**Kick-off: mechanical laboratory balance**

School and works laboratories want a beam balance that weighs to a hundredth of a gram without mains, batteries or loose weights that get lost. It is a mid-priced product. Schools buy by the dozen, so cost matters, but not at the expense of a true reading. We plan 20,000 a year.

What it must do:

- Weigh samples up to at least 250 g and show 0.01 g.
- After calibration, be right within 0.05 g over the whole range.
- Come to rest within 10 s, since a class queues for it.
- Take a 100 ml beaker (50 mm across, 70 mm tall) on its pan. The pan lifts off, and powder can be poured from it.
- Weigh the same wherever the sample lies in the pan.
- Let the user reset zero by hand, 0.2 g either way.
- Do density work too. The same beaker, filled and weighing up to 250 g, stands over the pan without touching anything that moves, while the sample hangs in it on a thread.

Limits:

- It stands on an ordinary bench, under a shelf 340 mm up. It takes no more than 430 mm of length and 145 mm of depth, with every moving part at its furthest working position.
- Mass no more than 1.5 kg, so that a pupil can carry it.
- Carried upright between rooms, the beam must not come off its pivots.
- Rooms are dry but dusty. Nobody will oil it.

The bench, the beaker and the thread are the only outside things it meets. Processes and suppliers are open. Please show what you weighed up for the lever, the weights, the damping and the stand, and say plainly where a target is missed or still has to be tested.

The designer's answer:

**What a hundredth of a gram asks for**

A 250 g range in 0.01 g steps is 25,000 divisions, so the reading has to be split over several scales. An equal-arm balance would need a box of loose weights, which the brief rules out. I choose an unequal lever: the sample hangs from a short arm, and captive poises slide along the long one.

Balance holds when sample mass x load arm equals poise mass x travel. Decade scales of 1, 10 and 100 g reach only 111 g. A fourth poise with two steps of 100 g brings the capacity to 311 g.

Three poises could also do it, the largest in 25 steps of 10 g. At a 6 mm pitch it would weigh 100 g and travel 150 mm. With a body 46 mm long it needs 196 mm of run, and the beam's frame is 175 mm inside. A finer pitch would make the poise heavier and each error in its place cost more. Four tracks it is.

**Load arm of 60 mm**

The front scale has 100 divisions of 1.52 mm, 152 mm in all, which is readable by eye. That sets the beam's length and puts the pointer's tip 231 mm from the fulcrum.

With a 60 mm load arm, 0.01 g gives 0.6 g mm. I estimate the beam's restoring moment at 180 g mm per radian, so the tip moves 0.6 / 180 x 231 = 0.77 mm. A 40 mm arm would give 0.5 mm. A 100 mm arm would bring the length to 425 mm of the 430 allowed, and the heaviest poise to 161 g.

The poises follow from the arm:

- 200 g scale: 100 x 60 / 62 = 96.8 g
- 100 g scale: 10 x 60 / 14.5 = 41.4 g
- 10 g scale: 1 x 60 / 14.5 = 4.14 g
- 1 g scale: 0.01 x 60 / 1.52 = 0.395 g

**One casting for every length that counts**

If the largest poise sits 0.01 mm out of place, the reading is out by 96.8 x 0.01 / 60 = 0.016 g. Four bars screwed together could shift by more than that, so the beam is one aluminium die casting. Its knife seats are broached first. The tracks, stops and notches are then milled from the fulcrum seat.

The three larger poises drop a tooth into 82 degree V notches. On the 200 g poise the tooth carries 21.8 / 26.8 = 0.8 of the weight, so the poise seats itself. Its end stops stand 0.3 mm off the seated poise; a stop that held it 0.1 mm out would cost 0.16 g. Keepers 1.6 mm under the tracks stop the poises from lifting off and leave them room to tilt as they climb out of a notch.

These poises are nickel-plated zinc die castings. Each is drilled to its mass on its own beam, because casting scatter is far above 0.01 g. The 1 g rider is stainless strip and is cropped to mass.

**Pivots that stay dry**

Sample 0.31 kg, hanger about 0.29 kg and beam with poises about 0.3 kg put 9 N on the fulcrum. Two knives of O1 tool steel at 61 HRC, ground to 60 degrees, run in bought agate V bearings of 120 degrees. Neither needs oil. Both edges lie in one plane, so load does not change the sensitivity. Stainless covers keep dust off and hold the beam down.

The fulcrum agates also steer the pointer. Their seats are broached in one stroke, 10.04 mm wide for a 10 mm stone. The play of 0.02 mm a side, over 25.5 mm between the stones, moves the beam's far end 0.38 mm, or 0.68 mm with the widest seat (10.05 mm) and the narrowest stone (9.978 mm). Seats left as cast, with 0.13 mm a side, would allow 2.5 mm. The damper has about 1.5 mm of room there, so it would rub.

**Stopping the swing without touching it**

An oil dashpot can spill when the balance is carried. I use an aluminium vane between two neodymium magnets about 8 mm apart. Eddy currents brake it only while it moves. The vane's screws are brass, and the sole under the largest poise is 304 stainless. The small steel pins and screws in the poises stay about 40 mm from the magnets; their pull has to be tested. The housing also stops the pointer at 2 degrees, 231 x sin 2° = 8 mm each way.

**The hanger**

Stirrup, link, hook and wire bow swing freely under the load knife, so the sample's place in the pan does not matter. The stirrup is cast in zinc, the hook is blanked, and link and bow are bent from stainless wire. The pan is drawn from 0.6 mm stainless in one stroke with its two spouts. Its flat floor is 64 mm across, enough for the 50 mm beaker.

The pan sits on an ABS support that hides steel slugs and 6 mm balls for coarse balance. One ball is 0.88 g. The zero knob weighs 9.5 g and travels 9 mm, worth 9.5 x 9 / 60 = 1.4 g, so it bridges the step between balls.

**A stand held by one rod**

A stand cast in one piece would need a deep die with slides for both pedestal and arm. Instead, a die-cast base and a die-cast arm clamp a sawn aluminium tube between them. One M5 rod pulls all three together; 2.5 N·m on its nut gives about 2500 N, or 27 MPa in the tube. Three feet stand without rocking.

The same rod guides the density platform, which rises 68.5 mm to about 20 mm over the pan's rim. The user takes the hanger off its hook to let it pass. The guide is 40 mm long and the beaker stands 135 mm from the rod, so the guide cocks and locks at a friction above 40 / (2 x 135) = 0.15. Lifted by its block, 38.5 mm from the rod, it slides up to a friction of 0.52. A bought ball plunger brakes the empty platform but doesn't surely hold it: at a friction of 0.15 its 1.5 to 3 N hold 0.45 to 0.9 N, and the platform weighs 0.70 N with its screw. Under a beaker dry friction alone may not hold it either, so an M4 thumbscrew clamps it on the rod, empty or loaded. The screw runs over the block and through the pedestal's slot, with its head in front of the block's end. It is of brass, which is softer than the rod.

**Processes at 20,000 a year**

Die casting pays for base, arm, platform, damper housing, beam, stirrup and poises. It asks for draft, even walls and few slides. The ABS pan support and its closure are injection moulded. Sheet pieces are stamped, and the scales are laser-engraved aluminium. Agates, magnets, plunger, balls, pins and screws are bought.

**Order of assembly**

1. Put the platform through the pedestal's slot, stack tube and arm, then fit rod, bridge, washer and nut, and turn in the thumbscrew.
2. Screw on the damper housing and set the fulcrum agates.
3. On the bench, press the knives into the beam; add scales, rider, poises with their keepers, vane, and zero spring, knob and stud.
4. Slide the beam's tip into the housing and lower the knife into its bearings. Fit end plates and covers.
5. Hang the stirrup with its link and hook, and close its bearings.
6. Fill and close the pan support on the bow, hang it, lay in the pan, then trim and calibrate.

**Check against the brief**

- Capacity 250 g: met, 311 g.
- Reading 0.01 g: met, one tick, with an estimated 0.77 mm at the pointer. The scales carry only ticks so far; their figures aren't in the model yet.
- Within 0.05 g: to be tested. It rests on notch position and on trimming each poise.
- Rest within 10 s: to be tested. I estimate 5 s empty and about 10 s at full load, so there is no margin. If it takes longer, the magnets' gap, the vane's thickness or the knife edges' height must change.
- Beaker on the pan, lift-off and pouring: met.
- Sample anywhere in the pan: met, the hanger swings free.
- Zero 0.2 g either way: met. With the balls half a step out, 0.7 - 0.44 = 0.26 g is left on the short side.
- Density work: there is room for the beaker, with 95 mm between the bow's legs at its rim. The platform holds 250 g once its thumbscrew is tight: 0.1 N·m presses it on the rod with about 0.1 / (0.2 x 0.004) = 125 N, and at a friction of 0.1 tip and guide together hold 2 x 0.1 x 125 = 25 N, against 3.2 N for beaker and platform. Whether it also holds with the screw left loose is to be tested, since dry friction may lie close to 0.15. If it slips, a full beaker drops and may break, so the screw is tightened before the beaker is set down. A user can forget that, so the point stays open: if it slips, the guide must be made shorter, to lock at a lower friction.
- Length and height: met while weighing, 385 mm of 430 with the pan's handle pointing outward and 303 mm of 340 with the pointer on its upper stop.
- Depth: met while weighing, 128 mm of 145. Missed for the moment when the pan is swung 45° aside for the platform: it then reaches about 150 mm forward of the column's axis, and the length comes to about 433 mm. Instead of being swung, the hanger must come off its hook whenever the platform is raised or lowered, which takes the user longer. The model doesn't yet show the hanger taken off: there the platform still rises past a pan that is swung aside.
- Mass: met, about 1.3 kg of 1.5.
- Carried upright: met. The fulcrum knife can lift about 0.5 mm, and the stirrup about 0.4 mm off its own knife; each V is 1 mm deep, so both drop back into place.
- Dust: to be tested; the pivots are covered, not sealed.
- No oil or power: met.
- Cost: not costed. Dies, parts and the trimming of each poise have to be priced before release.

Weak spots I accept: the two rear scales stand behind other tracks and are read from above. The pan's handle is only 0.6 mm thick; lifting a full pan by it takes it to about 150 MPa, some 70 % of yield. The spouts reach past the bow's legs, so the pan has to be drawn out square to the bow. 
Not accepted, but open: the 100 g poise may bind if its friction is high and it is pushed back by its bottom edge. The friction at which it does so has to be worked out; if the dry nickel plating and steel screw can reach it on the track, the poise's length or its keeper screw's place must change.

design.py (build123d, millimetres) builds the pieces and their assembly, and ends with product, the parts list, where each made piece names the folder of its shop programs. Its other words: bodies: what moves as one, the first standing still; joins: how the copies of a body hold; joints: a tree, each at 0 in the pose drawn; after: joints that move first; holds_by: the pair that keeps a setting, or hand, or load; rattles: tumbles in a closed room; stops: copies that meet at the end of a range; followers: pushed along until they touch; springs: their two ends; order: each copy with the way it comes from, and how far; show: about six seconds of the product at work; slack: loose by nature, but captive; in_place: wound, tied or threaded where it sits; carries: the load of its use; yearly: how many are made in a year; spec: the ratings, loads, sizes and flows of such a product; turn: leaves its place by turning. Part 1 of 2:

FILE: design.py
"""Quadruple beam balance, 311 g x 0.01 g, with a hanging pan and a platform for density work."""
from math import atan2, copysign, cos, degrees, radians, sin, tan

from build123d import *


# Lever. A poise weighs (its step in grams) x LOAD_ARM / (its pitch).
FULCRUM_X, EDGE_Z, LOAD_ARM, POINTER_ARM = -75, 269, 60, 231
TILT = 2  # the pointer lies on its lower stop
PAN_X = FULCRUM_X - LOAD_ARM
WALL, DRAFT = 2.5, 1.5

# Base
FOOT_H, DECK_Z, BASE_WALL, BASE_DRAFT, RECESS_R = 2, 15, 3, 2, 40
DECK = [(-150, -36), (-137, -64), (33, -45), (39, -24)]
LEG_X, LEG_HALF, LEG_Z = (25, 173), (28.5, 22), (18, 15)
PEDESTAL, PEDESTAL_Z, PEDESTAL_LEAN = (56.5, 54.5), 126.5, 5.5
CHANNEL_Z, CHANNEL_HALF, SLOT_HALF, SLOT_Z = 8.5, 5.9, 6.4, 114  # the platform's way
FEET = [(-131, -54), (-131, 54), (162, 0)]
RIBS = [-85, -50, -14, 14, 80, 125]
LABEL_H, LABEL_Z, LABEL_T, LABEL_SINK = 40, 28, 0.2, 1.2  # its recess deepens downward by this angle
LABEL = [(-19, 0, 0.5), (19, 0, 0.5), (15.5, LABEL_H, 0.5), (-15.5, LABEL_H, 0.5)]

# Column, tie rod and platform
COLUMN, COLUMN_WALL, COLUMN_Z = (20, 15), 1.5, (123.5, 209)  # depth, wall and ends
ROD_D, ROD_PITCH, ROD_BAR, ROD_Z, ROD_THREAD, ROD_TAP = 5, 0.8, 4.9, (2, 216.5), 10, 8.5
BRIDGE_L, BRIDGE_W, BRIDGE_H, BRIDGE_T, BRIDGE_HOLE = 60, 24, 10, 2.5, 5.5
PLATFORM_D, PLATFORM_W, BLOCK_X, BLOCK_H = 74, 10, -38.5, 29
LUG_Z, GUIDE_H, GUIDE_D = 4, 44, 5  # the guide is long enough to slide when the block is pushed, and cocks under a beaker
PLUNGER_D, PLUNGER_PITCH, PLUNGER_L, PLUNGER_BALL, PLUNGER_STROKE = 3, 0.5, 7, 1.5, 0.4  # M3 x 7 ball plunger
PLUNGER_Z, PLUNGER_BOSS = 9, 10
CLAMP_D, CLAMP_PITCH, CLAMP_L, CLAMP_HEAD = 4, 0.7, 40, (12, 8)  # M4 x 40 thumbscrew
CLAMP_Z, CLAMP_BOSS = 33, 10  # it passes over the block, and under the slot's top when the platform is up
LIFT = COLUMN_Z[0] - WALL - CHANNEL_Z - GUIDE_H

# Support arm, from the underside of its bar
ARM_Z, BAR_H, BAR_HALF, POST_X, POST_H = 211, 12.5, 5, (178.5, 184), 66
ARM = [(-70, 0), (180, 0), (187.5, 2), (187.5, 17), (186.5, 30.5), (POST_X[1], 32), (POST_X[1], POST_H),
       (POST_X[0], POST_H), (POST_X[0], 42), (175.5, BAR_H), (-70, BAR_H)]
ARM_BAYS = [(-78, -41), (-39, -13.5), (13.5, 48), (50, 92), (94, 134), (136, 176)]
SOCKET, SOCKET_H = (25.5, 20), 6.5

# Pivots, from the knife's edge
FORK_W, FORK_HALF, FORK_GAP, FORK_TOP, STIRRUP_TOP = 19.4, 15, 9.3, 8, 6
KNIFE_L, KNIFE_T, KNIFE_H, KNIFE_ANGLE, KNIFE_END, KNIFE_PRESS = 28.4, 3, 4.5, 60, 15, 0.015
KNIFE_MIDDLE, KNIFE_RELIEF, KNIFE_LEAD = KNIFE_H - KNIFE_T / 2, 1.5, 4.4  # the seat's pilot, edge relief and lead-in
AGATE_W, AGATE_L, AGATE_UNDER, AGATE_V, AGATE_PLAY, PLATE_T = 10, 3.5, 3, 1, 0.2, 0.5
AGATE_LAND, AGATE_FALL = 0.9, 0.2
SEAT, SEAT_STOCK = (AGATE_W + 0.04, 2.6), 0.3  # broached through both fulcrum posts, +-0.01 wide: it sets the beam's heading
COVER_T, COVER_W, COVER_UP, COVER_DOWN, COVER_CHORD, COVER_SIDE, COVER_TOP, M2_CLEAR = 0.5, 19.2, 24.5, 6.5, 2.5, 4, 5, 2.4
KEEPER_W, KEEPER_H = 3.6, 3  # the cover's tongue over the knife
STIRRUP_H, FOOT_W = 35.5, 9.5
STIRRUP_FLOOR, LINK_SLOT = 34, (1.5, 5.4)  # the slot passes the link's eye, but not its head

# Beam, from a point under the fulcrum edge
EDGE_RISE = 0.4  # the edges over that point; it sets the sensitivity, 0.8 mm at the pointer for 0.01 g
PARTING, BEAM_DRAFT, TRACK_T = -1, 1, 3
SHORT_X, SHORT_HALF, SHORT_Z = -73.5, 6, (-12, 7)
FRAME_X, END_T, SCALE_X = (18, 201), 4, (29.5, 193.5)
TRACKS = {1: (-34, -10.5, 0), 10: (-22.5, -3, 8), 100: (-5, -6.5, 9), 200: (13.5, -6.5, 9)}  # y, bottom, top
SCALES = {1: (34, 1.52, 100), 10: (36, 14.5, 10), 100: (38.5, 14.5, 10), 200: (45.5, 62, 2)}  # zero, pitch, steps
STRIP_X = {span: SCALE_X[0] for span in SCALES} | {100: SCALE_X[0] + SCALES[100][0] - SCALES[10][0]}  # the middle strips are alike
SETTING = {1: 0, 10: 1, 100: 3, 200: 1}  # steps from zero
STRIP_H, STRIP_T, TICK_W, TICK_DEPTH, RAIL = 7.5, 0.6, 0.3, 0.3, 0.7
NOTCH, NOTCH_ANGLE = {10: 0.8, 100: 1.3, 200: 1.3}, 82  # depths
STOP_H, TRACK_STOCK = {10: 1.2, 100: 4, 200: 4}, 0.3  # the poises' stops on the tracks, which a tilted poise can't climb
STOP_GAP = {10: 0.1, 100: 0.3, 200: 0.3}  # a seated poise stands clear of its stop, and one pushed home falls back into its notch
POINTER_Y, POINTER_W, POINTER_H, TONGUE_X, TONGUE_T, TONGUE_Z = -18.3, 5.5, 2, 224, 4, (-5, 9)
POINTER_LINE, POINTER_EDGE = (209, 226), 0.4
VANE_T, VANE_SLOT, VANE_SCREWS = 1.5, 7, [(208, 3), (218, 3)]
VANE = [(203.5, -1, 1), (224.5, -1, 1), (224.5, -28, 2), (237, -28, 2), (241.5, -8, 2), (241.5, 6, 2), (237, 26, 2),
        (224.5, 26, 2), (224.5, 7, 1), (203.5, 7, 1)]

# Poises: length, width, bottom, top, and the window's width, sill and head. Widths are set by mass
POISES = {10: (12, 6.95, -4.6, 11, 7.4, -0.5, 9), 100: (22.5, 15.5, -12, 15, 14, 1.5, 11.2), 200: (46, 17.5, -11.5, 11.5, 17, 1.5, 8.8)}
TOOTH_X = {10: 2, 100: 2.5, 200: 5}  # near the middle, so that the tooth carries most of the weight and seats itself
POISE_PLAY, HEEL_L, LEAD_L, LEAD_ANGLE = 0.25, 2, 0.8, 15
PAWL_D, PAWL_L, PAWL_HOLE, PAWL_Y = 2, 8, 1.98, -1.6  # ISO 8734 dowel, the tooth of the two large poises
KEEPER_GAP, KEEPER_X = 1.6, {10: 5.5, 100: 1, 200: 0}  # under the track; it stays clear as a poise tilts out of a notch on heel or nose
GRUB_D, GRUB_L, GRUB_Y = 2, 8, 7  # M2 x 8 set screw, the keeper of the two large poises
CATCH = [(2.5, -3, 0.5), (KEEPER_X[10], -3, 0.5), (KEEPER_X[10], 6.6, 1.5), (0.9, 6.6, 1.5), (0.9, 3.2, 1), (2.5, 1.8, 1)]
CATCH_T, CATCH_SCREW, CATCH_BOSS = 0.5, (3.2, 4.3), (4.2, 8)  # the keeper of the 10 g poise and its boss
# The poises are Zamak 3, which with its plating weighs 6.7 g a cm3. Each is drilled to its mass on its own beam.
TRIM_D, TRIM_AT = 4.45, (-2, 4.3)  # 10 g: through the rear cheek, with a drill of up to 6.2
TRIMS = {100: (3.2, 8.4, 4.8, (-7, 7)), 200: (4, 8.15, 5.3, (-16, -9, 9))}  # from below, up to twice as deep: diameter, depth, y, x
SOLE_T, SOLE_SCREWS = 1.5, [(-16, -5.2), (16, 5.2)]
RIDER_W, RIDER_T, RIDER_LIPS, RIDER_SHOULDER, RIDER_POINT = 8.2, 0.25, (2.2, 3.3), 0.5, 0.15
TAB_L, TAB_Z = 1.6, (-9, -2)  # the rider's trim tab, cropped from twice this length until the rider has its mass
RIDER_BACK, LEAF_W, LEAF_L, LEAF_ROOT, LEAF_GAP, LEAF_ANGLE = 2, 2.4, 8.2, -9.7, 0.4, 3.6

# Zero adjuster
STUD_D, STUD_PITCH, STUD_L, STUD_Z, STUD_GRIP = 3, 0.5, 30, -3, 6
KNOB_X, KNOB_L, KNOB_D, KNURL_L, KNURL_D, KNOB_BORE, KNOB_THREAD = -94, 15, 10, 7, 11.5, 5.5, 7  # bore and thread
SPRING_D, SPRING_WIRE, SPRING_L = 4.6, 0.4, SHORT_X - KNOB_X - KNOB_THREAD

# Stop loop, from the middle of its open face
LOOP_X, LOOP_L, LOOP_HALF, LOOP_H, LOOP_WALL, LOOP_SCREWS = 152, 27.5, 12.5, 31, 2, (-10, 2)
INDEX_L, INDEX_Y, INDEX_H, INDEX_PLATE, INDEX_T = 12, -25.5, 34, (10, 31), 0.6
MAGNET_D, MAGNET_H, MAGNET_X, POCKET_Y, POCKET_WALL, POCKET_LEDGE = 12, 6, 8, 4, 1.2, 4

# Hanger
HANGER_TURN = -30
LINK_D, LINK_R, LINK_SHANK, LINK_EYE, LINK_HEAD = 1.2, 1.8, 1.8, 290, (2.6, 0.7)
HOOK_T, HOOK_EYE, HOOK_EYE_D, HOOK_SEAT, HOOK_THROAT = 1, 5.4, 2.4, 1.4, 35
BOW_D, BOW = 2.5, [(48, -53.5), (53.5, -187), (24, -187), (24, -195)]
BOW_R = [4, 8, 8, 4]
RING_R, RING_H, RING_T, CUP_R, CUP_H, LUG_R, LUG_W, LUG_H, SHELL = 47, 9, 1.8, 30.5, 17, 39, 9, 9, 2
BOSS_R, CLOSURE_Z, WIRE_Z = 24.1, -12.6, -2.5
SLUG_D, SLUG_T, SLUGS = 41, 4, 3
QUARTERS, CELL_ANGLE, CELL_RIB = range(45, 360, 90), 19, 1.2  # three ribs part each quarter of the cup into cells one ball wide and two deep
SHOT_D, SHOT_R = 6, 24.3
SHOT = [middle + cell * CELL_ANGLE for middle in QUARTERS[::2] for cell in (-0.5, 0.5, 1.5)]  # the usual filling, in pairs, changed until the zero knob covers the rest
PAN_T, PAN_H, PAN_FLOOR_R, PAN_R, PAN_RIM, PAN_CORNER, PAN_LIP = 0.6, 13, 40, 45, 47.5, 12, 2.6
SPOUT_R, SPOUT_TIP, SPOUT_RISE, HANDLE_R, HANDLE_W = 8, 54, 20, 62, 20


def slope(angle):
    return tan(radians(angle))


def rect(x0, x1, y0, y1, radius=0):
    return [(x0, y0, radius), (x1, y0, radius), (x1, y1, radius), (x0, y1, radius)]


def centred(width, height, radius=0):
    return rect(-width / 2, width / 2, -height / 2, height / 2, radius)


def both_sides(points):
    """An outline from its half on the +x side."""
    return points + [(-x, *rest) for x, *rest in reversed(points)]


def outline(points):
    """A face through corners (x, y) or (x, y, radius)."""
    with BuildSketch() as sketch:
        with BuildLine():
            Polyline([p[:2] for p in points], close=True)
        make_face()
        for x, y, *radius in points:
            if any(radius):
                fillet(sketch.vertices().sort_by_distance((x, y))[0], radius[0])
    face = sketch.face()
    return face if face.normal_at().Z > 0 else -face


def drafted(plane, points, up, down=0, taper=DRAFT, tip=0):
    """An outline on a plane, extruded so that it narrows away from the plane; tip rounds the far edges."""
    with BuildPart() as block:
        for amount in filter(None, (up, -down)):
            with BuildPart() as half:
                extrude(outline(points), amount)
                draft(half.faces() - half.faces().filter_by(Plane.XY), Plane.XY, taper * copysign(1, amount))
                if tip:
                    fillet(half.faces().sort_by(Axis.Z)[-(amount > 0)].edges(), tip)
    return plane.location * block.part


def prism(plane, points, half):
    """An outline on a plane, extruded straight to both sides."""
    with BuildPart() as block:
        extrude(outline(points), half, both=True)
    return plane.location * block.part


def folded(points, thickness, radius):
    """The section of a bent sheet, from the corners of its middle line."""
    with BuildSketch() as section:
        with BuildLine():
            FilletPolyline(points, radius=radius + thickness / 2)
        trace(line_width=thickness)
    return section.sketch


def blank(points, thickness, holes=(), diameter=0):
    with BuildPart() as sheet:
        with BuildSketch():
            add(outline(points))
            for centre in holes:
                with Locations(centre):
                    Circle(diameter / 2, mode=Mode.SUBTRACT)
        extrude(amount=thickness)
    return sheet.part


def bore(at, along, diameter, depth):
    """A blind hole with its drill point."""
    r = diameter / 2
    with BuildPart() as hole:
        with BuildSketch(Plane.XZ):
            add(outline([(0, -1), (r, -1), (r, depth), (0, depth + r / slope(59))]))
        revolve()
    return Plane(at, z_dir=along).location * hole.part


def tapped(at, along, diameter, pitch, depth):
    """A blind thread, drilled three pitches deeper."""
    with BuildPart() as hole:
        add(bore(at, along, diameter - pitch, depth + 3 * pitch))
        with BuildSketch(Plane(at, z_dir=along).offset(-1)):
            Circle(diameter / 2)
        extrude(amount=depth + 1)
    return hole.part


# ---------------------------------------------------------------- stand
def ribs():
    """Under deck and leg: cross ribs, and the trough of the platform's channel."""
    with BuildPart() as web:
        for x in RIBS:
            add(drafted(Plane.XY.offset(DECK_Z + 1), rect(x - 1.3, x + 1.3, -70, 70), 0, 11))
        add(drafted(Plane.XY.offset(DECK_Z - 1), rect(PAN_X, -20, -CHANNEL_HALF - BASE_WALL, CHANNEL_HALF + BASE_WALL), 0, 8.5, BASE_DRAFT, 1))
    return web.part


def deck(inset):
    with BuildPart() as body:
        with BuildSketch(Plane.XY.offset(FOOT_H)) as plan:
            add(outline(DECK + [(x, -y) for x, y in reversed(DECK)]))
            with Locations(Pos(PAN_X, 0) * Rot(0, 0, 180)):
                Circle(RECESS_R, mode=Mode.SUBTRACT)
            if inset:
                offset(amount=-inset, kind=Kind.INTERSECTION)
            fillet(plan.vertices(), 2)
        extrude(amount=DECK_Z - FOOT_H - inset, taper=BASE_DRAFT)
        if inset:
            add(ribs(), mode=Mode.SUBTRACT)
        fillet(body.edges().group_by(Axis.Z)[-1], 1)
    return body.part


def leg(inset):
    (x0, x1), (y0, y1), (z0, z1) = LEG_X, LEG_HALF, LEG_Z
    plan = [(x0 + inset, inset - y0, 2), (x1 - inset, inset - y1, 5 - inset), (x1 - inset, y1 - inset, 5 - inset), (x0 + inset, y0 - inset, 2)]
    with BuildPart() as body:
        add(drafted(Plane.XY.offset(FOOT_H), plan, z0, taper=BASE_DRAFT))
        split(bisect_by=Plane((x0, 0, z0 - inset), z_dir=(z0 - z1, 0, x1 - x0)), keep=Keep.BOTTOM)
        if inset:
            add(ribs(), mode=Mode.SUBTRACT)
        fillet([e for e in body.edges() if e.bounding_box().min.Z > z1 - inset - 0.1], 1)
    return body.part


def pedestal(inset):
    top = COLUMN_Z[0] - WALL if inset else PEDESTAL_Z
    with BuildPart() as body:
        add(drafted(Plane.XY.offset(FOOT_H), centred(*(size - 2 * inset for size in PEDESTAL)), top - FOOT_H, taper=PEDESTAL_LEAN))
        fillet([e for e in body.edges() if e.center().Z > DECK_Z], 1.5)
    return body.part


def pedestal_slot():
    return drafted(Plane.XY.offset(FOOT_H), rect(BLOCK_X, -10, -SLOT_HALF, SLOT_HALF), SLOT_Z - FOOT_H, taper=0.6) & pedestal(0)


def column_seat():
    return centred(COLUMN[0] + 0.8, COLUMN[1] + 0.8)


LABEL_AT = (Pos(0, -PEDESTAL[1] / 2, FOOT_H) * Rot(90 - PEDESTAL_LEAN, 0, 0) * Pos(0, LABEL_Z - FOOT_H + LABEL_H, 0)
            * Rot(LABEL_SINK, 0, 0) * Pos(0, -LABEL_H, 0))


def label_recess():
    """It runs out at the top and has bevelled sides, so that the die draws off it."""
    with BuildPart() as recess:
        with BuildSketch():
            add(outline([corner[:2] for corner in LABEL]))
            offset(amount=0.3, kind=Kind.INTERSECTION)
        extrude(amount=1.2)
        draft(recess.faces() - recess.faces().filter_by(Plane.XY), Plane.XY, -60)
    return LABEL_AT * recess.part


def make_base():
    with BuildPart() as base:
        add([deck(0), leg(0), pedestal(0)])
        add([deck(BASE_WALL), leg(BASE_WALL), pedestal(BASE_WALL)], mode=Mode.SUBTRACT)
        channel = rect(PAN_X, -20, -CHANNEL_HALF, CHANNEL_HALF)
        add(drafted(Plane.XY.offset(DECK_Z + 1), channel, 0, DECK_Z + 1 - CHANNEL_Z, BASE_DRAFT, 0.6), mode=Mode.SUBTRACT)
        add([pedestal_slot(), label_recess()], mode=Mode.SUBTRACT)
        add(drafted(Plane.XY.offset(PEDESTAL_Z), column_seat(), 0, PEDESTAL_Z - COLUMN_Z[0]), mode=Mode.SUBTRACT)
        with Locations((0, 0, COLUMN_Z[0] - WALL / 2)):
            Cone(3.1, 2.9, WALL, mode=Mode.SUBTRACT)
        with Locations([(x, y, 0) for x, y in FEET]):
            Cone(2.5, 3, DECK_Z - 1, align=(Align.CENTER, Align.CENTER, Align.MIN))
    return base.part


def make_label():
    return blank(LABEL, LABEL_T)


def make_column():
    with BuildPart() as column:
        with BuildSketch():
            RectangleRounded(*COLUMN, COLUMN_WALL + 0.5)
            offset(amount=-COLUMN_WALL, mode=Mode.SUBTRACT)
        extrude(amount=COLUMN_Z[1] - COLUMN_Z[0])
    return column.part


def make_tie_rod():
    with BuildPart() as rod:
        Cylinder(ROD_BAR / 2, ROD_Z[1] - ROD_Z[0], align=(Align.CENTER, Align.CENTER, Align.MIN))
        chamfer(rod.edges().filter_by(GeomType.CIRCLE), 0.5)
    return rod.part


def make_rod_bridge():
    x, z = (BRIDGE_W - BRIDGE_T) / 2, -BRIDGE_T / 2
    with BuildPart() as bridge:
        with BuildSketch(Plane.XZ):
            add(folded([(-x, -BRIDGE_H), (-x, z), (x, z), (x, -BRIDGE_H)], BRIDGE_T, BRIDGE_T))
        extrude(amount=BRIDGE_L / 2, both=True)
        Hole(BRIDGE_HOLE / 2)
    return bridge.part


def under_lug():
    """The room under the platform's lug, which clears the rod bridge."""
    return prism(Plane.XZ, [(-27, 0), (30, 0), (30, LUG_Z), (-24, LUG_Z)], 30)


def guide_cores():
    """Two pins, from below and from above, that meet in the middle of the guide."""
    with BuildPart() as pins:
        with BuildSketch(Plane.XZ):
            add(outline([(0, LUG_Z), (2.3, LUG_Z), (1.8, (LUG_Z + GUIDE_H) / 2), (2.3, GUIDE_H), (0, GUIDE_H)]))
        revolve()
    return pins.part


def platform_casting():
    half, r = PLATFORM_W / 2, PLATFORM_D / 2
    with BuildPart() as platform:
        with BuildSketch(Plane.XZ.shift_origin((PAN_X, 0, 0))):
            add(outline([(0, 0), (r, 0), (r - 0.1, 4, 0.5), (r - 2, 4, 0.5), (r - 2.5, WALL), (0, WALL)]))
        revolve(axis=Axis((PAN_X, 0, 0), (0, 0, 1)))
        add(drafted(Plane.XY, rect(PAN_X + r - 1.5, BLOCK_X + 2, -half, half), 6))
        block = [(BLOCK_X, -half, 1.5), (half + 0.5, -half, 4), (half + 0.5, half, 4), (BLOCK_X, half, 1.5)]
        add(drafted(Plane.XY, block, BLOCK_H, taper=0.8, tip=0.8))
        add(drafted(Plane.XY, centred(PLATFORM_W + 1, PLATFORM_W, 4), GUIDE_H, taper=0.8, tip=0.8))
        add(drafted(Plane.XY, rect(-3, PLUNGER_BOSS, -half, half, 1.5), PLUNGER_Z + half, taper=0.8))
        add(drafted(Plane.XY, rect(-CLAMP_BOSS, 0, 0.5 - half, half - 0.5, 1.5), CLAMP_Z + half, taper=0.8))
        add(under_lug(), mode=Mode.SUBTRACT)
        # cored from below
        add(drafted(Plane.XY, rect(PAN_X + r + 2, BLOCK_X, -2.5, 2.5, 1.5), 3.5, taper=3, tip=0.8), mode=Mode.SUBTRACT)
        add(drafted(Plane.XY, rect(BLOCK_X + WALL, -5, -2.8, 2.8, 1.5), BLOCK_H - WALL, taper=1.3, tip=0.6), mode=Mode.SUBTRACT)
        add(guide_cores(), mode=Mode.SUBTRACT)
    return platform.part


def make_platform():
    with BuildPart() as platform:
        add(platform_casting())
        Hole(GUIDE_D / 2)
        with Locations(Plane.YZ.offset(PLUNGER_BOSS) * Pos(0, PLUNGER_Z)):
            Hole(PLUNGER_D / 2, PLUNGER_BOSS)
        with Locations(Plane.ZY * Pos(CLAMP_Z, 0, CLAMP_BOSS)):
            Hole(CLAMP_D / 2, CLAMP_BOSS)
    return platform.part

def bearing_seats(top, reach, way):
    """In both posts: the knife's slot, and the seat of an agate and its friction plate. way is 1 where the V looks up."""
    face, half = Plane.XZ.offset(FORK_HALF), AGATE_W / 2 + AGATE_PLAY
    floor = AGATE_UNDER + (PLATE_T + AGATE_L / 2) * slope(1)
    with BuildPart() as seats:
        add(drafted(face, rect(-2.6, 2.6, -reach, top + 1), 0, 7))
        add(drafted(face, rect(-half, half, -way * floor, way * (AGATE_V + AGATE_PLAY + 0.1)), 0, PLATE_T + AGATE_L + AGATE_PLAY, 1))
        mirror(about=Plane.XZ)
    return seats.part


def fulcrum_seats():
    """As cast: two pads stand in beside each agate, and a window runs on through the post for the broach."""
    back, (x, z) = Plane.XZ.offset(FORK_HALF - PLATE_T - AGATE_L - AGATE_PLAY), (size / 2 - SEAT_STOCK for size in SEAT)
    with BuildPart() as seats:
        add(bearing_seats(FORK_TOP, 1.5, 1))
        with Locations(Rot(0, 0, 0), Rot(0, 0, 180)):
            for x0, x1 in (x, AGATE_W), (-AGATE_W, -x):
                add(drafted(back, rect(x0, x1, -z, SEAT[1]), AGATE_L - AGATE_PLAY), mode=Mode.SUBTRACT)
            add(drafted(back, centred(2 * x, 2 * z), 0, 2))
    return seats.part


def fork_gap():
    top = EDGE_Z - ARM_Z + FORK_TOP
    half = [(6, BAR_H), (FORK_GAP - (top - 17) * slope(0.8), 17), (FORK_GAP, top), (FORK_GAP, top + 1)]
    return prism(Plane.YZ.offset(FULCRUM_X), both_sides(half), FORK_W / 2 + 1)

def arm_cores():
    """The hollows under the arm: bays between ribs, the post's core and the column's socket."""
    half, seat = BAR_HALF - 2.2, COLUMN_Z[1] - ARM_Z
    with BuildPart() as cores:
        for x0, x1 in ARM_BAYS:
            add(drafted(Plane.XY.offset(-1), rect(x0, x1, -half, half, 1.5), BAR_H - WALL + 1, taper=2, tip=0.8))
        add(drafted(Plane.XY.offset(-1), rect(178, 185, -half, half, 1.5), 23, taper=1.8, tip=0.6))
        add(drafted(Plane.XY.offset(-SOCKET_H), column_seat(), SOCKET_H + seat))
        for x in -7.2, 7.2:
            add(drafted(Plane.XY.offset(seat), rect(x - 2.5, x + 2.5, -half, half, 1.5), BAR_H - WALL - seat, taper=2, tip=0.8))
        with Locations((0, 0, seat)):
            Cone(1.9, 1.5, 9, align=(Align.CENTER, Align.CENTER, Align.MIN))
    return cores.part


def arm_casting():
    edge, x0, x1 = EDGE_Z - ARM_Z, FULCRUM_X - FORK_W / 2, FULCRUM_X + FORK_W / 2
    with BuildPart() as fork:
        add(drafted(Plane.XZ, [(x0, 0, 11), (x1, 0), (x1, edge + FORK_TOP), (x0, edge + FORK_TOP)], FORK_HALF, FORK_HALF))
        add(prism(Plane.YZ, both_sides([(BAR_HALF, -1), (BAR_HALF, 1), (FORK_HALF, 16), (FORK_HALF, 70)]), 100), mode=Mode.INTERSECT)
    x, y = SOCKET[0] / 2, SOCKET[1] / 2
    with BuildPart() as socket:
        add(drafted(Plane.XZ, both_sides([(x, -SOCKET_H), (x, 0.3), (x - 5, 6.5)]), y, y))
        add(prism(Plane.YZ, both_sides([(y, -SOCKET_H - 1), (y, -0.5), (BAR_HALF - 0.5, 7)]), 20), mode=Mode.INTERSECT)
    with BuildPart() as arm:
        add([drafted(Plane.XZ, ARM, BAR_HALF, BAR_HALF, tip=0.6), fork.part, socket.part])
        add([fork_gap(), arm_cores()], mode=Mode.SUBTRACT)
        with Locations((FULCRUM_X, 0, edge)):
            add(fulcrum_seats(), mode=Mode.SUBTRACT)
    return arm.part


def make_support_arm():
    edge = EDGE_Z - ARM_Z
    with BuildPart() as arm:
        add(arm_casting())
        add(prism(Plane.XZ.shift_origin((FULCRUM_X, 0, edge)), centred(*SEAT), FORK_HALF + 1), mode=Mode.SUBTRACT)
        add(tapped((0, 0, COLUMN_Z[1] - ARM_Z), (0, 0, 1), ROD_D, ROD_PITCH, ROD_TAP), mode=Mode.SUBTRACT)
        with Locations(Plane.XZ * Pos(FULCRUM_X, edge + FORK_TOP - COVER_UP)):
            Cylinder(1, 2 * FORK_HALF, mode=Mode.SUBTRACT)
        with Locations([Plane.YZ.offset(POST_X[1]) * Pos(0, edge - EDGE_RISE + z) for z in LOOP_SCREWS]):
            CounterSinkHole(1.7, 3.4, 7, 90)
    return arm.part


def loop_rooms():
    """The hollows of the stop loop: the magnets' room, the vane's slot, and three cells whose ribs stop the pointer."""
    y, z = LOOP_HALF - LOOP_WALL, LOOP_H / 2 - LOOP_WALL
    reach = POINTER_ARM * cos(radians(TILT)) + FULCRUM_X - LOOP_X
    stop = POINTER_ARM * sin(radians(TILT)) + POINTER_H / 2 + reach * slope(DRAFT)
    with BuildPart() as rooms:
        add(drafted(Plane.YZ, rect(-y, y, -z, z, 1.5), LOOP_L - 3.5, tip=0.6))
        add(drafted(Plane.YZ.offset(LOOP_L), rect(-3.2, 3.2, -z - 1, z + 1), 0, 9), mode=Mode.SUBTRACT)
        add(drafted(Plane.YZ, centred(VANE_SLOT, 2 * LOOP_H), 17.5))
        for z0, z1 in (-stop, stop), (stop + 1.6, INDEX_H / 2 - 1.8), (1.8 - INDEX_H / 2, -stop - 1.6):
            add(drafted(Plane.YZ, rect(INDEX_Y + LOOP_WALL, -LOOP_HALF - 0.5, z0, z1, 1), INDEX_L - LOOP_WALL, tip=0.6))
    return rooms.part


POCKET_HALF = MAGNET_D / 2 + 0.4


def pocket_walls():
    length = LOOP_L - 3
    inner, z = POCKET_Y - POCKET_WALL - length * slope(1), POCKET_HALF + POCKET_WALL + length * slope(1)
    with BuildPart() as walls:
        add(drafted(Plane.YZ.offset(length), rect(inner, LOOP_HALF - 0.8, -z, z), 0, length, 1))
        mirror(about=Plane.XZ)
    return walls.part


def magnet_pockets():
    """The magnets slide in from the open face against two ledges; their pull holds them on the walls toward the vane."""
    outer, ledge = POCKET_Y + MAGNET_H + 0.7, MAGNET_X + ((MAGNET_D / 2) ** 2 - POCKET_LEDGE ** 2) ** 0.5
    with BuildPart() as pockets:
        for half, depth in (POCKET_HALF, ledge), (POCKET_LEDGE + ledge * slope(1), LOOP_L - 3.5):
            add(drafted(Plane.YZ, rect(POCKET_Y, outer, -half, half), depth, taper=1))
        mirror(about=Plane.XZ)
    return pockets.part


def loop_casting():
    seat, half = POST_X[0] - LOOP_X, BAR_HALF + 0.2
    with BuildPart() as loop:
        add(drafted(Plane.YZ, centred(2 * LOOP_HALF, LOOP_H, 1.5), LOOP_L, taper=1, tip=0.8))
        add(drafted(Plane.YZ, rect(INDEX_Y, -LOOP_HALF + 1.5, -INDEX_H / 2, INDEX_H / 2, 0.8), INDEX_L, taper=1))
        add(loop_rooms(), mode=Mode.SUBTRACT)
        add(pocket_walls())
        add(magnet_pockets(), mode=Mode.SUBTRACT)
        groove = [(seat, 0), (seat + half * slope(DRAFT), half), (seat + 2, half + 0.2)]
        add(prism(Plane.XY, groove + [(x, -y) for x, y in groove[:0:-1]], LOOP_H), mode=Mode.SUBTRACT)
    return loop.part


def make_stop_loop():
    with BuildPart() as loop:
        add(loop_casting())
        with Locations([Plane.YZ.offset(LOOP_L) * Pos(0, z) for z in LOOP_SCREWS]):
            Hole(1.5, 10)
    return loop.part


def engraved(plate, thickness, lines):
    with BuildPart() as marked:
        add(plate)
        with BuildSketch(Plane.XY.offset(thickness)):
            for start, end in lines:
                SlotArc(Edge.make_line(start, end), TICK_W)
        extrude(amount=-TICK_DEPTH, mode=Mode.SUBTRACT)
    return marked.part


def index_marks():
    """The zero line and the three sides of its arrow."""
    x, y = INDEX_PLATE[0] / 2 - 0.8, INDEX_PLATE[1] / 2 - 1
    return [((-x, 0), (-1.5, 0)), ((-1.5, 0), (x, y)), ((x, y), (x, -y)), ((x, -y), (-1.5, 0))]


def make_index_plate():
    return engraved(blank(centred(*INDEX_PLATE, 0.5), INDEX_T), INDEX_T, index_marks())


# ---------------------------------------------------------------- pivots
def knife_section(inset=0):
    """The edge lies at the origin, the back toward +y."""
    half, rise = KNIFE_T / 2 - inset, inset / sin(radians(KNIFE_ANGLE / 2))
    flank = rise + half / slope(KNIFE_ANGLE / 2)
    return [(0, rise), *both_sides([(half, flank), (half, KNIFE_H - inset)])]


def make_knife():
    """The edge lies along x. The ends fall back, so that only the edge's points touch the friction plates."""
    back = KNIFE_L / 2 - KNIFE_H * slope(KNIFE_END)
    with BuildPart() as knife:
        add(prism(Plane.ZY, knife_section(), KNIFE_L / 2))
        add(prism(Plane.XY, both_sides([(KNIFE_L / 2, 0), (back, KNIFE_H)]), KNIFE_T), mode=Mode.INTERSECT)
    return knife.part


def make_agate():
    """Its back falls away on both sides of a narrow land: it rocks in its seat until the whole V lies on the knife's edge."""
    half = [(AGATE_V * slope(60), AGATE_V), (AGATE_W / 2, AGATE_V), (AGATE_W / 2, -AGATE_UNDER)]
    with BuildPart() as agate:
        add(blank([(0, 0), *both_sides(half)], AGATE_L))
        back = agate.faces().sort_by(Axis.Y)[0]
        chamfer(back.edges().filter_by(Axis.X), (AGATE_L - AGATE_LAND) / 2, AGATE_FALL, reference=back)
    return agate.part


FRICTION_PLATE = rect(-AGATE_W / 2, AGATE_W / 2, -AGATE_UNDER, AGATE_V, 0.5)


def make_friction_plate():
    return blank(FRICTION_PLATE, PLATE_T)


def make_bearing_cover():
    x, z, flat = (COVER_W + COVER_T) / 2, COVER_T / 2, COVER_W / 2 - COVER_T
    with BuildPart() as cover:
        with BuildSketch(Plane.XZ.offset(1)):
            add(folded([(-x, -COVER_SIDE), (-x, z), (x, z), (x, -COVER_SIDE)], COVER_T, COVER_T))
        extrude(amount=-COVER_UP)
        with BuildSketch(Plane.YZ):
            add(folded([(0, z), (COVER_UP + z, z), (COVER_UP + z, -COVER_TOP)], COVER_T, COVER_T))
        extrude(amount=flat - COVER_T, both=True)
        with BuildSketch(Plane.YZ):
            tongue = -COVER_TOP - COVER_T - z
            add(folded([(COVER_UP + z, -COVER_T - 1), (COVER_UP + z, tongue), (COVER_UP - KEEPER_H, tongue)], COVER_T, COVER_T))
        extrude(amount=KEEPER_W / 2, both=True)
        with BuildSketch():
            with BuildLine():
                Polyline((-flat, -COVER_CHORD), (-flat, 0), (flat, 0), (flat, -COVER_CHORD))
                ThreePointArc((flat, -COVER_CHORD), (0, -COVER_DOWN), (-flat, -COVER_CHORD))
            make_face()
        extrude(amount=COVER_T)
        Hole(M2_CLEAR / 2)
    return cover.part


def stirrup_gap():
    half = [(2.5, -25), (FORK_GAP - 27 * slope(1), -21), (FORK_GAP, STIRRUP_TOP), (FORK_GAP, STIRRUP_TOP + 1)]
    with BuildPart() as gap:
        add(prism(Plane.YZ, both_sides(half), FORK_W / 2 + 1))
        with Locations((0, 0, -STIRRUP_FLOOR)):  # the room of the link's head
            Cone(1.5, 2, 10, align=(Align.CENTER, Align.CENTER, Align.MIN))
        add(drafted(Plane.XY.offset(-STIRRUP_H), centred(*LINK_SLOT, 0.5), 12, taper=-1))
    return gap.part


def stirrup_casting():
    with BuildPart() as stirrup:
        front = [(FOOT_W / 2 - 0.3, -STIRRUP_H, 1.5), (FOOT_W / 2, -28), (7.5, -25.5), (FORK_W / 2, -20), (FORK_W / 2, STIRRUP_TOP)]
        add(drafted(Plane.XZ, both_sides(front), FORK_HALF, FORK_HALF))
        add(prism(Plane.YZ, both_sides([(4.5, -STIRRUP_H - 1), (4.5, -28.5), (FORK_HALF, -23), (FORK_HALF, 10)]), FORK_W), mode=Mode.INTERSECT)
        add([stirrup_gap(), bearing_seats(STIRRUP_TOP, KNIFE_H + 0.6, -1)], mode=Mode.SUBTRACT)
    return stirrup.part


def make_stirrup():
    with BuildPart() as stirrup:
        add(stirrup_casting())
        with Locations(Plane.XZ * Pos(0, STIRRUP_TOP - COVER_UP)):
            Cylinder(1, 2 * FORK_HALF, mode=Mode.SUBTRACT)
    return stirrup.part


# ---------------------------------------------------------------- beam
def beam_bar(x0, x1, y0, y1, bottom, top, tip=0):
    return drafted(Plane.XY.offset(PARTING), rect(x0, x1, y0, y1), top - PARTING, PARTING - bottom, BEAM_DRAFT, tip)


def notches(span):
    zero, pitch, steps = SCALES[span]
    return [zero + TOOTH_X[span] + k * pitch for k in range(steps + 1)]


def poise_end(span):
    """Half a poise's length at the top of its track."""
    length, _, bottom, *_ = POISES[span]
    return length / 2 - (TRACKS[span][2] - bottom) * slope(BEAM_DRAFT)


def stops(span):
    """The faces that stop a poise just past its first and last notch; the 10 g poise runs on to the end of its scale."""
    zero, pitch, steps = SCALES[span]
    reach = poise_end(span) + STOP_GAP[span]
    return zero - reach, SCALE_X[1] if span == 10 else zero + steps * pitch + reach


def runway(span, stock=0):
    """The room over a track, from stop to stop."""
    (x0, x1), (y, _, top) = stops(span), TRACKS[span]
    return prism(Plane.XZ.offset(-y), [(x0 + stock, top + stock), (x1 - stock, top + stock), (x1, top + 5), (x0, top + 5)], TRACK_T)


def pointer_line():
    """A rib on the pointer, whose fine edge lies in the plane of the index plate's face."""
    (x0, x1), y = POINTER_LINE, INDEX_Y - INDEX_T
    section = [(POINTER_Y, POINTER_H / 2), (y + 1.2, POINTER_H / 2), (y, POINTER_EDGE / 2)]
    with BuildPart() as rib:
        add(prism(Plane.XY, [(FRAME_X[1], POINTER_Y), (x0, y), (x1, y), (x1, POINTER_Y)], POINTER_H))
        add(prism(Plane.YZ, section + [(across, -z) for across, z in reversed(section)], 300), mode=Mode.INTERSECT)
    return rib.part


def beam_casting():
    (x0, x1), (front, _, _), (rear, low, high) = FRAME_X, TRACKS[1], TRACKS[200]
    tiers = [(front - 3, -11.5), (front + 3, -11.5), (-22, low), (rear + 2, low), (rear + 2, high),
             (-25, high), (front + 2.5, 0.5), (front - 3, 0.5)]
    fin = [(x1 - 1, -6), (219, -POINTER_H / 2), (POINTER_ARM + 1, -POINTER_H / 2)]
    with BuildPart() as ends:
        add([beam_bar(x, x + END_T, front - 2.5, rear + TRACK_T / 2, -12, 10) for x in (x0, x1 - END_T)])
        add(prism(Plane.YZ, tiers, 300), mode=Mode.INTERSECT)
    with BuildPart() as pointer:
        add(beam_bar(x1 - 1, POINTER_ARM, POINTER_Y - POINTER_W / 2, POINTER_Y + POINTER_W / 2, -7, 7))
        add(prism(Plane.XZ, fin + [(x, -z) for x, z in reversed(fin)], 50), mode=Mode.INTERSECT)
    with BuildPart() as beam:
        add([beam_bar(SHORT_X, x0 + 3, -SHORT_HALF, SHORT_HALF, *SHORT_Z, 0.6), ends.part, pointer.part, pointer_line()])
        core = rect(SHORT_X + STUD_GRIP, x0 + 0.5, -3.6, 3.6, 1.5)
        add(drafted(Plane.XY.offset(SHORT_Z[0]), core, 17, tip=0.8), mode=Mode.SUBTRACT)
        for span, (y, bottom, top) in TRACKS.items():
            add(beam_bar(x0 + 2, x1 - 1, y - TRACK_T / 2, y + TRACK_T / 2, bottom, top + STOP_H.get(span, 0)))
        add([runway(span, TRACK_STOCK) for span in POISES], mode=Mode.SUBTRACT)
        add(beam_bar(x0 + 5, x1 - 5, front - TRACK_T / 2 - RAIL, front, PARTING, TRACKS[1][2], 0.3))  # the rider bears on this rail, clear of the ticks
        for y, bottom, top in TRACKS[1], TRACKS[10]:  # shoulders at the ends of the front scales
            for a, b in (x0 + 1, SCALE_X[0]), (SCALE_X[1], x1 - 1):
                add(beam_bar(a, b, y - 2.5, y + 2.5, bottom - 1, top + 0.5))
        add(beam_bar(x1 - 1, TONGUE_X, -TONGUE_T - VANE_T / 2, -VANE_T / 2, *TONGUE_Z))
        add(beam_bar(x1 - 1, 213, POINTER_Y, -2, PARTING, PARTING + 2))
    return beam.part


KNIVES = [Pos(x, 0, EDGE_RISE) * Rot(turn, 0, 0) * Rot(0, 90, 0) for x, turn in ((0, 90), (-LOAD_ARM, -90))]

KNIFE_SEATS = [(0, EDGE_RISE + KNIFE_MIDDLE), (-LOAD_ARM, EDGE_RISE - KNIFE_MIDDLE)]


def make_beam():
    """Each knife is pressed in on its flanks and back; its edge passes free through a relief."""
    with BuildPart() as beam:
        add(beam_casting())
        add([place * prism(Plane.ZY, knife_section(KNIFE_PRESS), SHORT_HALF + 1) for place in KNIVES], mode=Mode.SUBTRACT)
        with Locations([Plane.XZ * Pos(x, EDGE_RISE) for x, _ in KNIFE_SEATS]):
            Hole(KNIFE_RELIEF / 2, SHORT_HALF + 1)
        with Locations([Plane.XZ.offset(SHORT_HALF) * Pos(x, z) for x, z in KNIFE_SEATS]):
            CounterSinkHole(KNIFE_T / 2 - 0.1, KNIFE_LEAD / 2, 1, 90)
        for span, depth in NOTCH.items():
            (y, _, top), half = TRACKS[span], depth * slope(NOTCH_ANGLE / 2)
            add(runway(span), mode=Mode.SUBTRACT)
            with Locations([(x, y, top) for x in notches(span)]):
                add(prism(Plane.XZ, [(0, -depth), (half, 0), (-half, 0)], TRACK_T / 2), mode=Mode.SUBTRACT)
        with Locations(Plane.ZY * Pos(STUD_Z, 0, -SHORT_X + 1)):
            Hole(STUD_D / 2, STUD_GRIP + 2)
        with Locations([Plane.XZ.offset(TONGUE_T / 2) * Pos(x, z) for x, z in VANE_SCREWS]):
            Cylinder(1, 2 * TONGUE_T, mode=Mode.SUBTRACT)
    return beam.part


def ticks(span):
    zero, pitch, steps = SCALES[span]
    lengths = [4 if span > 1 or k % 10 == 0 else 3 if k % 5 == 0 else 2.2 for k in range(steps + 1)]
    return [[(zero - STRIP_X[span] + k * pitch, STRIP_H - 0.4 - drop) for drop in (0, length)] for k, length in enumerate(lengths)]


STRIP = rect(0.3, SCALE_X[1] - SCALE_X[0] - 0.3, 0, STRIP_H, 0.5)


def make_scale(span):
    return engraved(blank(STRIP, STRIP_T), STRIP_T, ticks(span))


def make_vane():
    return blank(VANE, VANE_T, VANE_SCREWS, M2_CLEAR)


def poise_channel(span):
    """The room for the track and its strip. Its roof has a heel, a lead-in at each end, and the tooth or the room for the pawl pin."""
    length, _, bottom, *_ = POISES[span]
    top, edge, x, flank = TRACKS[span][2], poise_end(span) - LEAD_L, TOOTH_X[span], slope(NOTCH_ANGLE / 2)
    half = (TRACK_T + STRIP_T) / 2 + POISE_PLAY + (PARTING - bottom) * slope(BEAM_DRAFT)
    clear, rise = top + 0.3, 4 * slope(LEAD_ANGLE)
    if span == 10:
        tooth = [(x + side * height * flank, top - NOTCH[span] + height) for side in (-1, 1) for height in (0.25, NOTCH[span] + 0.3)[::side]]
    else:
        tooth = [(x - 1.6, clear), (x - 1.2, top + 1.5), (x + 1.2, top + 1.5), (x + 1.6, clear)]
    roof = [(-edge - 4, top + rise), (-edge, top), (HEEL_L - edge, top), (HEEL_L + 1 - edge, clear), *tooth,
            (edge, clear), (edge + 4, clear + rise), (edge + 4, bottom), (-edge - 4, bottom)]
    with BuildPart() as channel:
        add(drafted(Plane.XY.offset(bottom), centred(length + 4, 2 * half), top + 2 - bottom, taper=BEAM_DRAFT))
        add(prism(Plane.XZ, roof, 5), mode=Mode.INTERSECT)
    return channel.part


def poise_window(span):
    _, width, _, _, across, sill, head = POISES[span]
    return drafted(Plane.XZ.offset(width / 2), rect(-across / 2, across / 2, sill, head), 0, width / 2 - 1.5, 8)


def poise_casting(span):
    length, width, bottom, top, *_ = POISES[span]
    with BuildPart() as poise:
        add(drafted(Plane.XY.offset(bottom), centred(length, width), top - bottom, taper=BEAM_DRAFT))
        fillet([e for e in poise.edges() if e.center().Z > bottom + 1], 0.6 if span == 10 else 1.2)
        if span == 10:
            with Locations((*CATCH_SCREW, bottom)):
                Cone(CATCH_BOSS[0] / 2, CATCH_BOSS[0] / 2 - 0.15, CATCH_BOSS[1], align=(Align.CENTER, Align.CENTER, Align.MIN))
        add([poise_channel(span), poise_window(span)], mode=Mode.SUBTRACT)
    return poise.part


def pawl_z(span):
    return TRACKS[span][2] - NOTCH[span] + PAWL_D / 2 / sin(radians(NOTCH_ANGLE / 2))


def grub_z(span):
    return TRACKS[span][1] - KEEPER_GAP - GRUB_D / 2


def make_small_poise():
    """A plate that is screwed on from below keeps it on its track."""
    _, width, bottom, *_ = POISES[10]
    with BuildPart() as poise:
        add(poise_casting(10))
        add(bore((TRIM_AT[0], width / 2, TRIM_AT[1]), (0, -1, 0), TRIM_D, 2), mode=Mode.SUBTRACT)
        add(tapped((*CATCH_SCREW, bottom), (0, 0, 1), 2, 0.4, 5.2), mode=Mode.SUBTRACT)
    return poise.part

def make_poise(span):
    """Its rear cheek carries the pawl pin over the track, and under it the set screw that keeps the poise on."""
    (_, width, bottom, *_), (diameter, depth, y, places) = POISES[span], TRIMS[span]
    with BuildPart() as poise:
        add(poise_casting(span))
        add([bore((x, y, bottom), (0, 0, 1), diameter, depth) for x in places], mode=Mode.SUBTRACT)
        for size, x, z in (PAWL_HOLE, TOOTH_X[span], pawl_z(span)), (GRUB_D, KEEPER_X[span], grub_z(span)):
            add(bore((x, width / 2, z), (0, -1, 0), size, width / 2), mode=Mode.SUBTRACT)
        if span == 200:
            add([tapped((x, y, bottom), (0, 0, 1), 2, 0.4, 5) for x, y in SOLE_SCREWS], mode=Mode.SUBTRACT)
    return poise.part


def make_poise_catch():
    return blank(CATCH, CATCH_T, [CATCH_SCREW], M2_CLEAR)


SOLE = centred(POISES[200][0], POISES[200][1], 1.2)


def make_poise_sole():
    return blank(SOLE, SOLE_T, SOLE_SCREWS, M2_CLEAR)

def rider_line():
    """The rider's middle line (y, z): upper lip, top, back, bottom and lower lip."""
    half = RIDER_T / 2
    front, top, bottom = -TRACK_T / 2 - RAIL - half, TRACKS[1][2] + half, TRACKS[1][1] - 0.3 - half
    return [(front, top - RIDER_LIPS[0]), (front, top), (RIDER_BACK + half, top),
            (RIDER_BACK + half, bottom), (front, bottom), (front, bottom + RIDER_LIPS[1])]


def rider_clip(line):
    """A leaf, cut out of the back and bent in, presses the track's rail against the upper lip."""
    y, x, lean = RIDER_BACK + RIDER_T / 2, LEAF_W / 2 + LEAF_GAP, radians(LEAF_ANGLE)
    with BuildPart() as clip:
        with BuildSketch(Plane.YZ):
            add(folded(line, RIDER_T, RIDER_T))
        extrude(amount=RIDER_W / 2, both=True)
        add(prism(Plane.XZ.offset(-y), rect(RIDER_W / 2, RIDER_W / 2 + TAB_L, *TAB_Z), RIDER_T / 2))
        add(prism(Plane.XZ.offset(-y), rect(-x, x, LEAF_ROOT - LEAF_GAP, LEAF_ROOT + LEAF_L + LEAF_GAP), RIDER_T), mode=Mode.SUBTRACT)
        with BuildSketch(Plane.YZ):
            add(folded([(y, LEAF_ROOT - LEAF_GAP), (y, LEAF_ROOT), (y - LEAF_L * sin(lean), LEAF_ROOT + LEAF_L * cos(lean))], RIDER_T, RIDER_T))
        extrude(amount=LEAF_W / 2, both=True)
    return clip.part


def make_rider():
    (front, tip), (_, top), *_ = line = rider_line()
    with BuildPart() as rider:
        add(rider_clip(line))
        for side in 1, -1:  # the upper lip is the index; its point ends on the heads of the ticks
            corner = [(side * RIDER_POINT, tip), (side * RIDER_W / 2, tip), (side * RIDER_W / 2, top - RIDER_SHOULDER)]
            add(prism(Plane.XZ.offset(-front), corner, RIDER_T), mode=Mode.SUBTRACT)
    return rider.part


def make_zero_knob():
    r, big, edge = KNOB_D / 2, KNURL_D / 2, 0.4
    with BuildPart() as knob:
        with BuildSketch(Plane.XZ):
            add(outline([(STUD_D / 2, 0), (big - edge, 0), (big, edge), (big, KNURL_L), (r, KNURL_L), (r, KNOB_L - edge), (r - edge, KNOB_L),
                         (KNOB_BORE / 2, KNOB_L), (KNOB_BORE / 2, KNOB_THREAD), (STUD_D / 2, KNOB_THREAD)]))
        revolve()
    return knob.part


def make_zero_spring():
    with BuildPart() as spring:
        with BuildSketch():
            Circle(SPRING_D / 2)
            Circle(SPRING_D / 2 - SPRING_WIRE, mode=Mode.SUBTRACT)
        extrude(amount=SPRING_L)
    return spring.part


# ---------------------------------------------------------------- hanger
LINK_NECK = LINK_R * (2 * cos(radians(45)) - 1) / sin(radians(45))  # brings the eye's centre back onto the shank's axis
LINK_DROP = LINK_SHANK + (2 * LINK_R + LINK_NECK) * sin(radians(45)) + LINK_R


def make_link():
    with BuildPart() as link:
        with BuildLine(Plane.XZ):
            shank = Line((0, 0), (0, -LINK_SHANK))
            bend = JernArc(shank @ 1, shank % 1, LINK_R, 45)
            neck = PolarLine((LINK_R * (1 - cos(radians(45))), -LINK_SHANK - LINK_R * sin(radians(45))), LINK_NECK, -45)
            CenterArc((0, LINK_R - LINK_DROP), LINK_R, 45, -LINK_EYE)
        with BuildSketch():
            Circle(LINK_D / 2)
        sweep()
        Cylinder(LINK_HEAD[0] / 2, LINK_HEAD[1], align=(Align.CENTER, Align.CENTER, Align.MIN))
    return link.part


def hook_outline():
    """The bow's wire lies at the origin; the lower hook takes the thread of a sample."""
    def throat(along, across, radius):
        point = Vector(along, across).rotate(Axis.Z, HOOK_THROAT)
        return point.X, point.Y + HOOK_SEAT - BOW_D / 2, radius
    top = HOOK_EYE + 2.7
    return [(-2.7, top, 2.4), (-4, 0, 2), (-3.5, -4, 2), (-6.5, -8, 0.6), (0, -15.5, 0.6),
            (8.5, -7, 0.6), (6.8, -5.2, 0.6), (0, -10.7, 0.6), (-2.5, -8, 0.6),
            throat(0, -3.9, 2), throat(7.5, -3.9, 0.6), throat(7.5, -HOOK_SEAT, 0.6), throat(-HOOK_SEAT, -HOOK_SEAT, HOOK_SEAT),
            throat(-HOOK_SEAT, HOOK_SEAT + 0.1, HOOK_SEAT), throat(4.5, HOOK_SEAT + 0.1, 0.6), (2.7, top, 2.4)]


def make_hook():
    return blank(hook_outline(), HOOK_T, [(0, HOOK_EYE)], HOOK_EYE_D)


BOW_LINE = [(-x, z) for x, z in reversed(BOW)] + [(0, 0)] + BOW
BOW_RADII = BOW_R[:0:-1] + BOW_R
BOW_CROWN = BOW_R[0] * (1 / cos(atan2(-BOW[0][1], BOW[0][0])) - 1)  # from the peak's corner down to the wire's centre


def make_bow():
    with BuildPart() as bow:
        with BuildLine(Plane.XZ):
            FilletPolyline(BOW_LINE, radius=BOW_RADII)
        with BuildSketch(Plane.XY.offset(BOW_LINE[0][1])):
            with Locations((BOW_LINE[0][0], 0)):
                Circle(BOW_D / 2)
        sweep()
    return bow.part


def make_pan_support():
    lean, inside = slope(1), CUP_R - SHELL
    with BuildPart() as support:
        with BuildSketch(Plane.XZ):
            cup = [(inside - CUP_H * lean * 1.5, 0, 0.5), (inside, -CUP_H), (CUP_R - CUP_H * lean, -CUP_H), (CUP_R, 0, 0.5)]
            ring = [(RING_R, 0), (RING_R - RING_H * lean, RING_H, 0.4), (RING_R - RING_T, RING_H, 0.4),
                    (RING_R - RING_T - RING_H * lean, SHELL, 0.5)]
            add(outline([(0, 0), *cup, *ring, (0, SHELL)]))
        revolve()
        add(drafted(Plane.XY, rect(inside + 0.5, LUG_R, -LUG_W / 2, LUG_W / 2, 1), 0, LUG_H, 1))
        # cheeks that key the bow's tip, and the closure's boss
        add(drafted(Plane.XY, rect(SLUG_D / 2 + 0.3, inside + 0.5, -3.3, 3.3), 0, -CLOSURE_Z, 0.5))
        slot = rect(SLUG_D / 2 - 1, LUG_R + 1, -BOW_D / 2 - 0.2, BOW_D / 2 + 0.2)
        add(drafted(Plane.XY.offset(-CUP_H), slot, CUP_H + WIRE_Z + BOW_D / 2, taper=0.6), mode=Mode.SUBTRACT)
        add(drafted(Plane.XY, rect(-0.7, 0.7, BOSS_R + 2, inside + 0.5), 0, -CLOSURE_Z, 0.5))
        with Locations((0, BOSS_R, CLOSURE_Z)):
            Cone(2.9, 3.1, -CLOSURE_Z, align=(Align.CENTER, Align.CENTER, Align.MIN))
            Cone(1.2, 1.1, -CLOSURE_Z - 1, align=(Align.CENTER, Align.CENTER, Align.MIN), mode=Mode.SUBTRACT)
        split(bisect_by=Plane((0, 0, 0), z_dir=(1, 1, 0)))
        add(support.part.rotate(Axis.Z, 180))
        # the ribs between the cells of the shot; they stand clear of the slugs, which cheeks and bosses centre
        with Locations([Rot(0, 0, middle + k * CELL_ANGLE) for middle in QUARTERS for k in (-1, 0, 1)]):
            add(drafted(Plane.XY, rect(SLUG_D / 2 + 1, inside + 0.5, -CELL_RIB / 2, CELL_RIB / 2), 0, -CLOSURE_Z, 0.5))
    return support.part


def make_closure():
    """Shuts slugs and shot in; its two fingers hold the bow's wire up in the support's slots."""
    with BuildPart() as closure:
        with BuildSketch():
            Circle(CUP_R - SHELL - 0.3)
            with Locations((0, BOSS_R), (0, -BOSS_R)):
                Circle(1.6, mode=Mode.SUBTRACT)
        extrude(amount=-SHELL)
        for x0, x1 in (CUP_R - 3.5, CUP_R), (-CUP_R, 3.5 - CUP_R):
            add(drafted(Plane.XY.offset(-SHELL), rect(x0, x1, -BOW_D / 2, BOW_D / 2), WIRE_Z - BOW_D / 2 - CLOSURE_Z + SHELL, taper=0.6))
    return closure.part


def make_slug():
    with BuildPart() as slug:
        Cylinder(SLUG_D / 2, SLUG_T, align=(Align.CENTER, Align.CENTER, Align.MIN))
    return slug.part
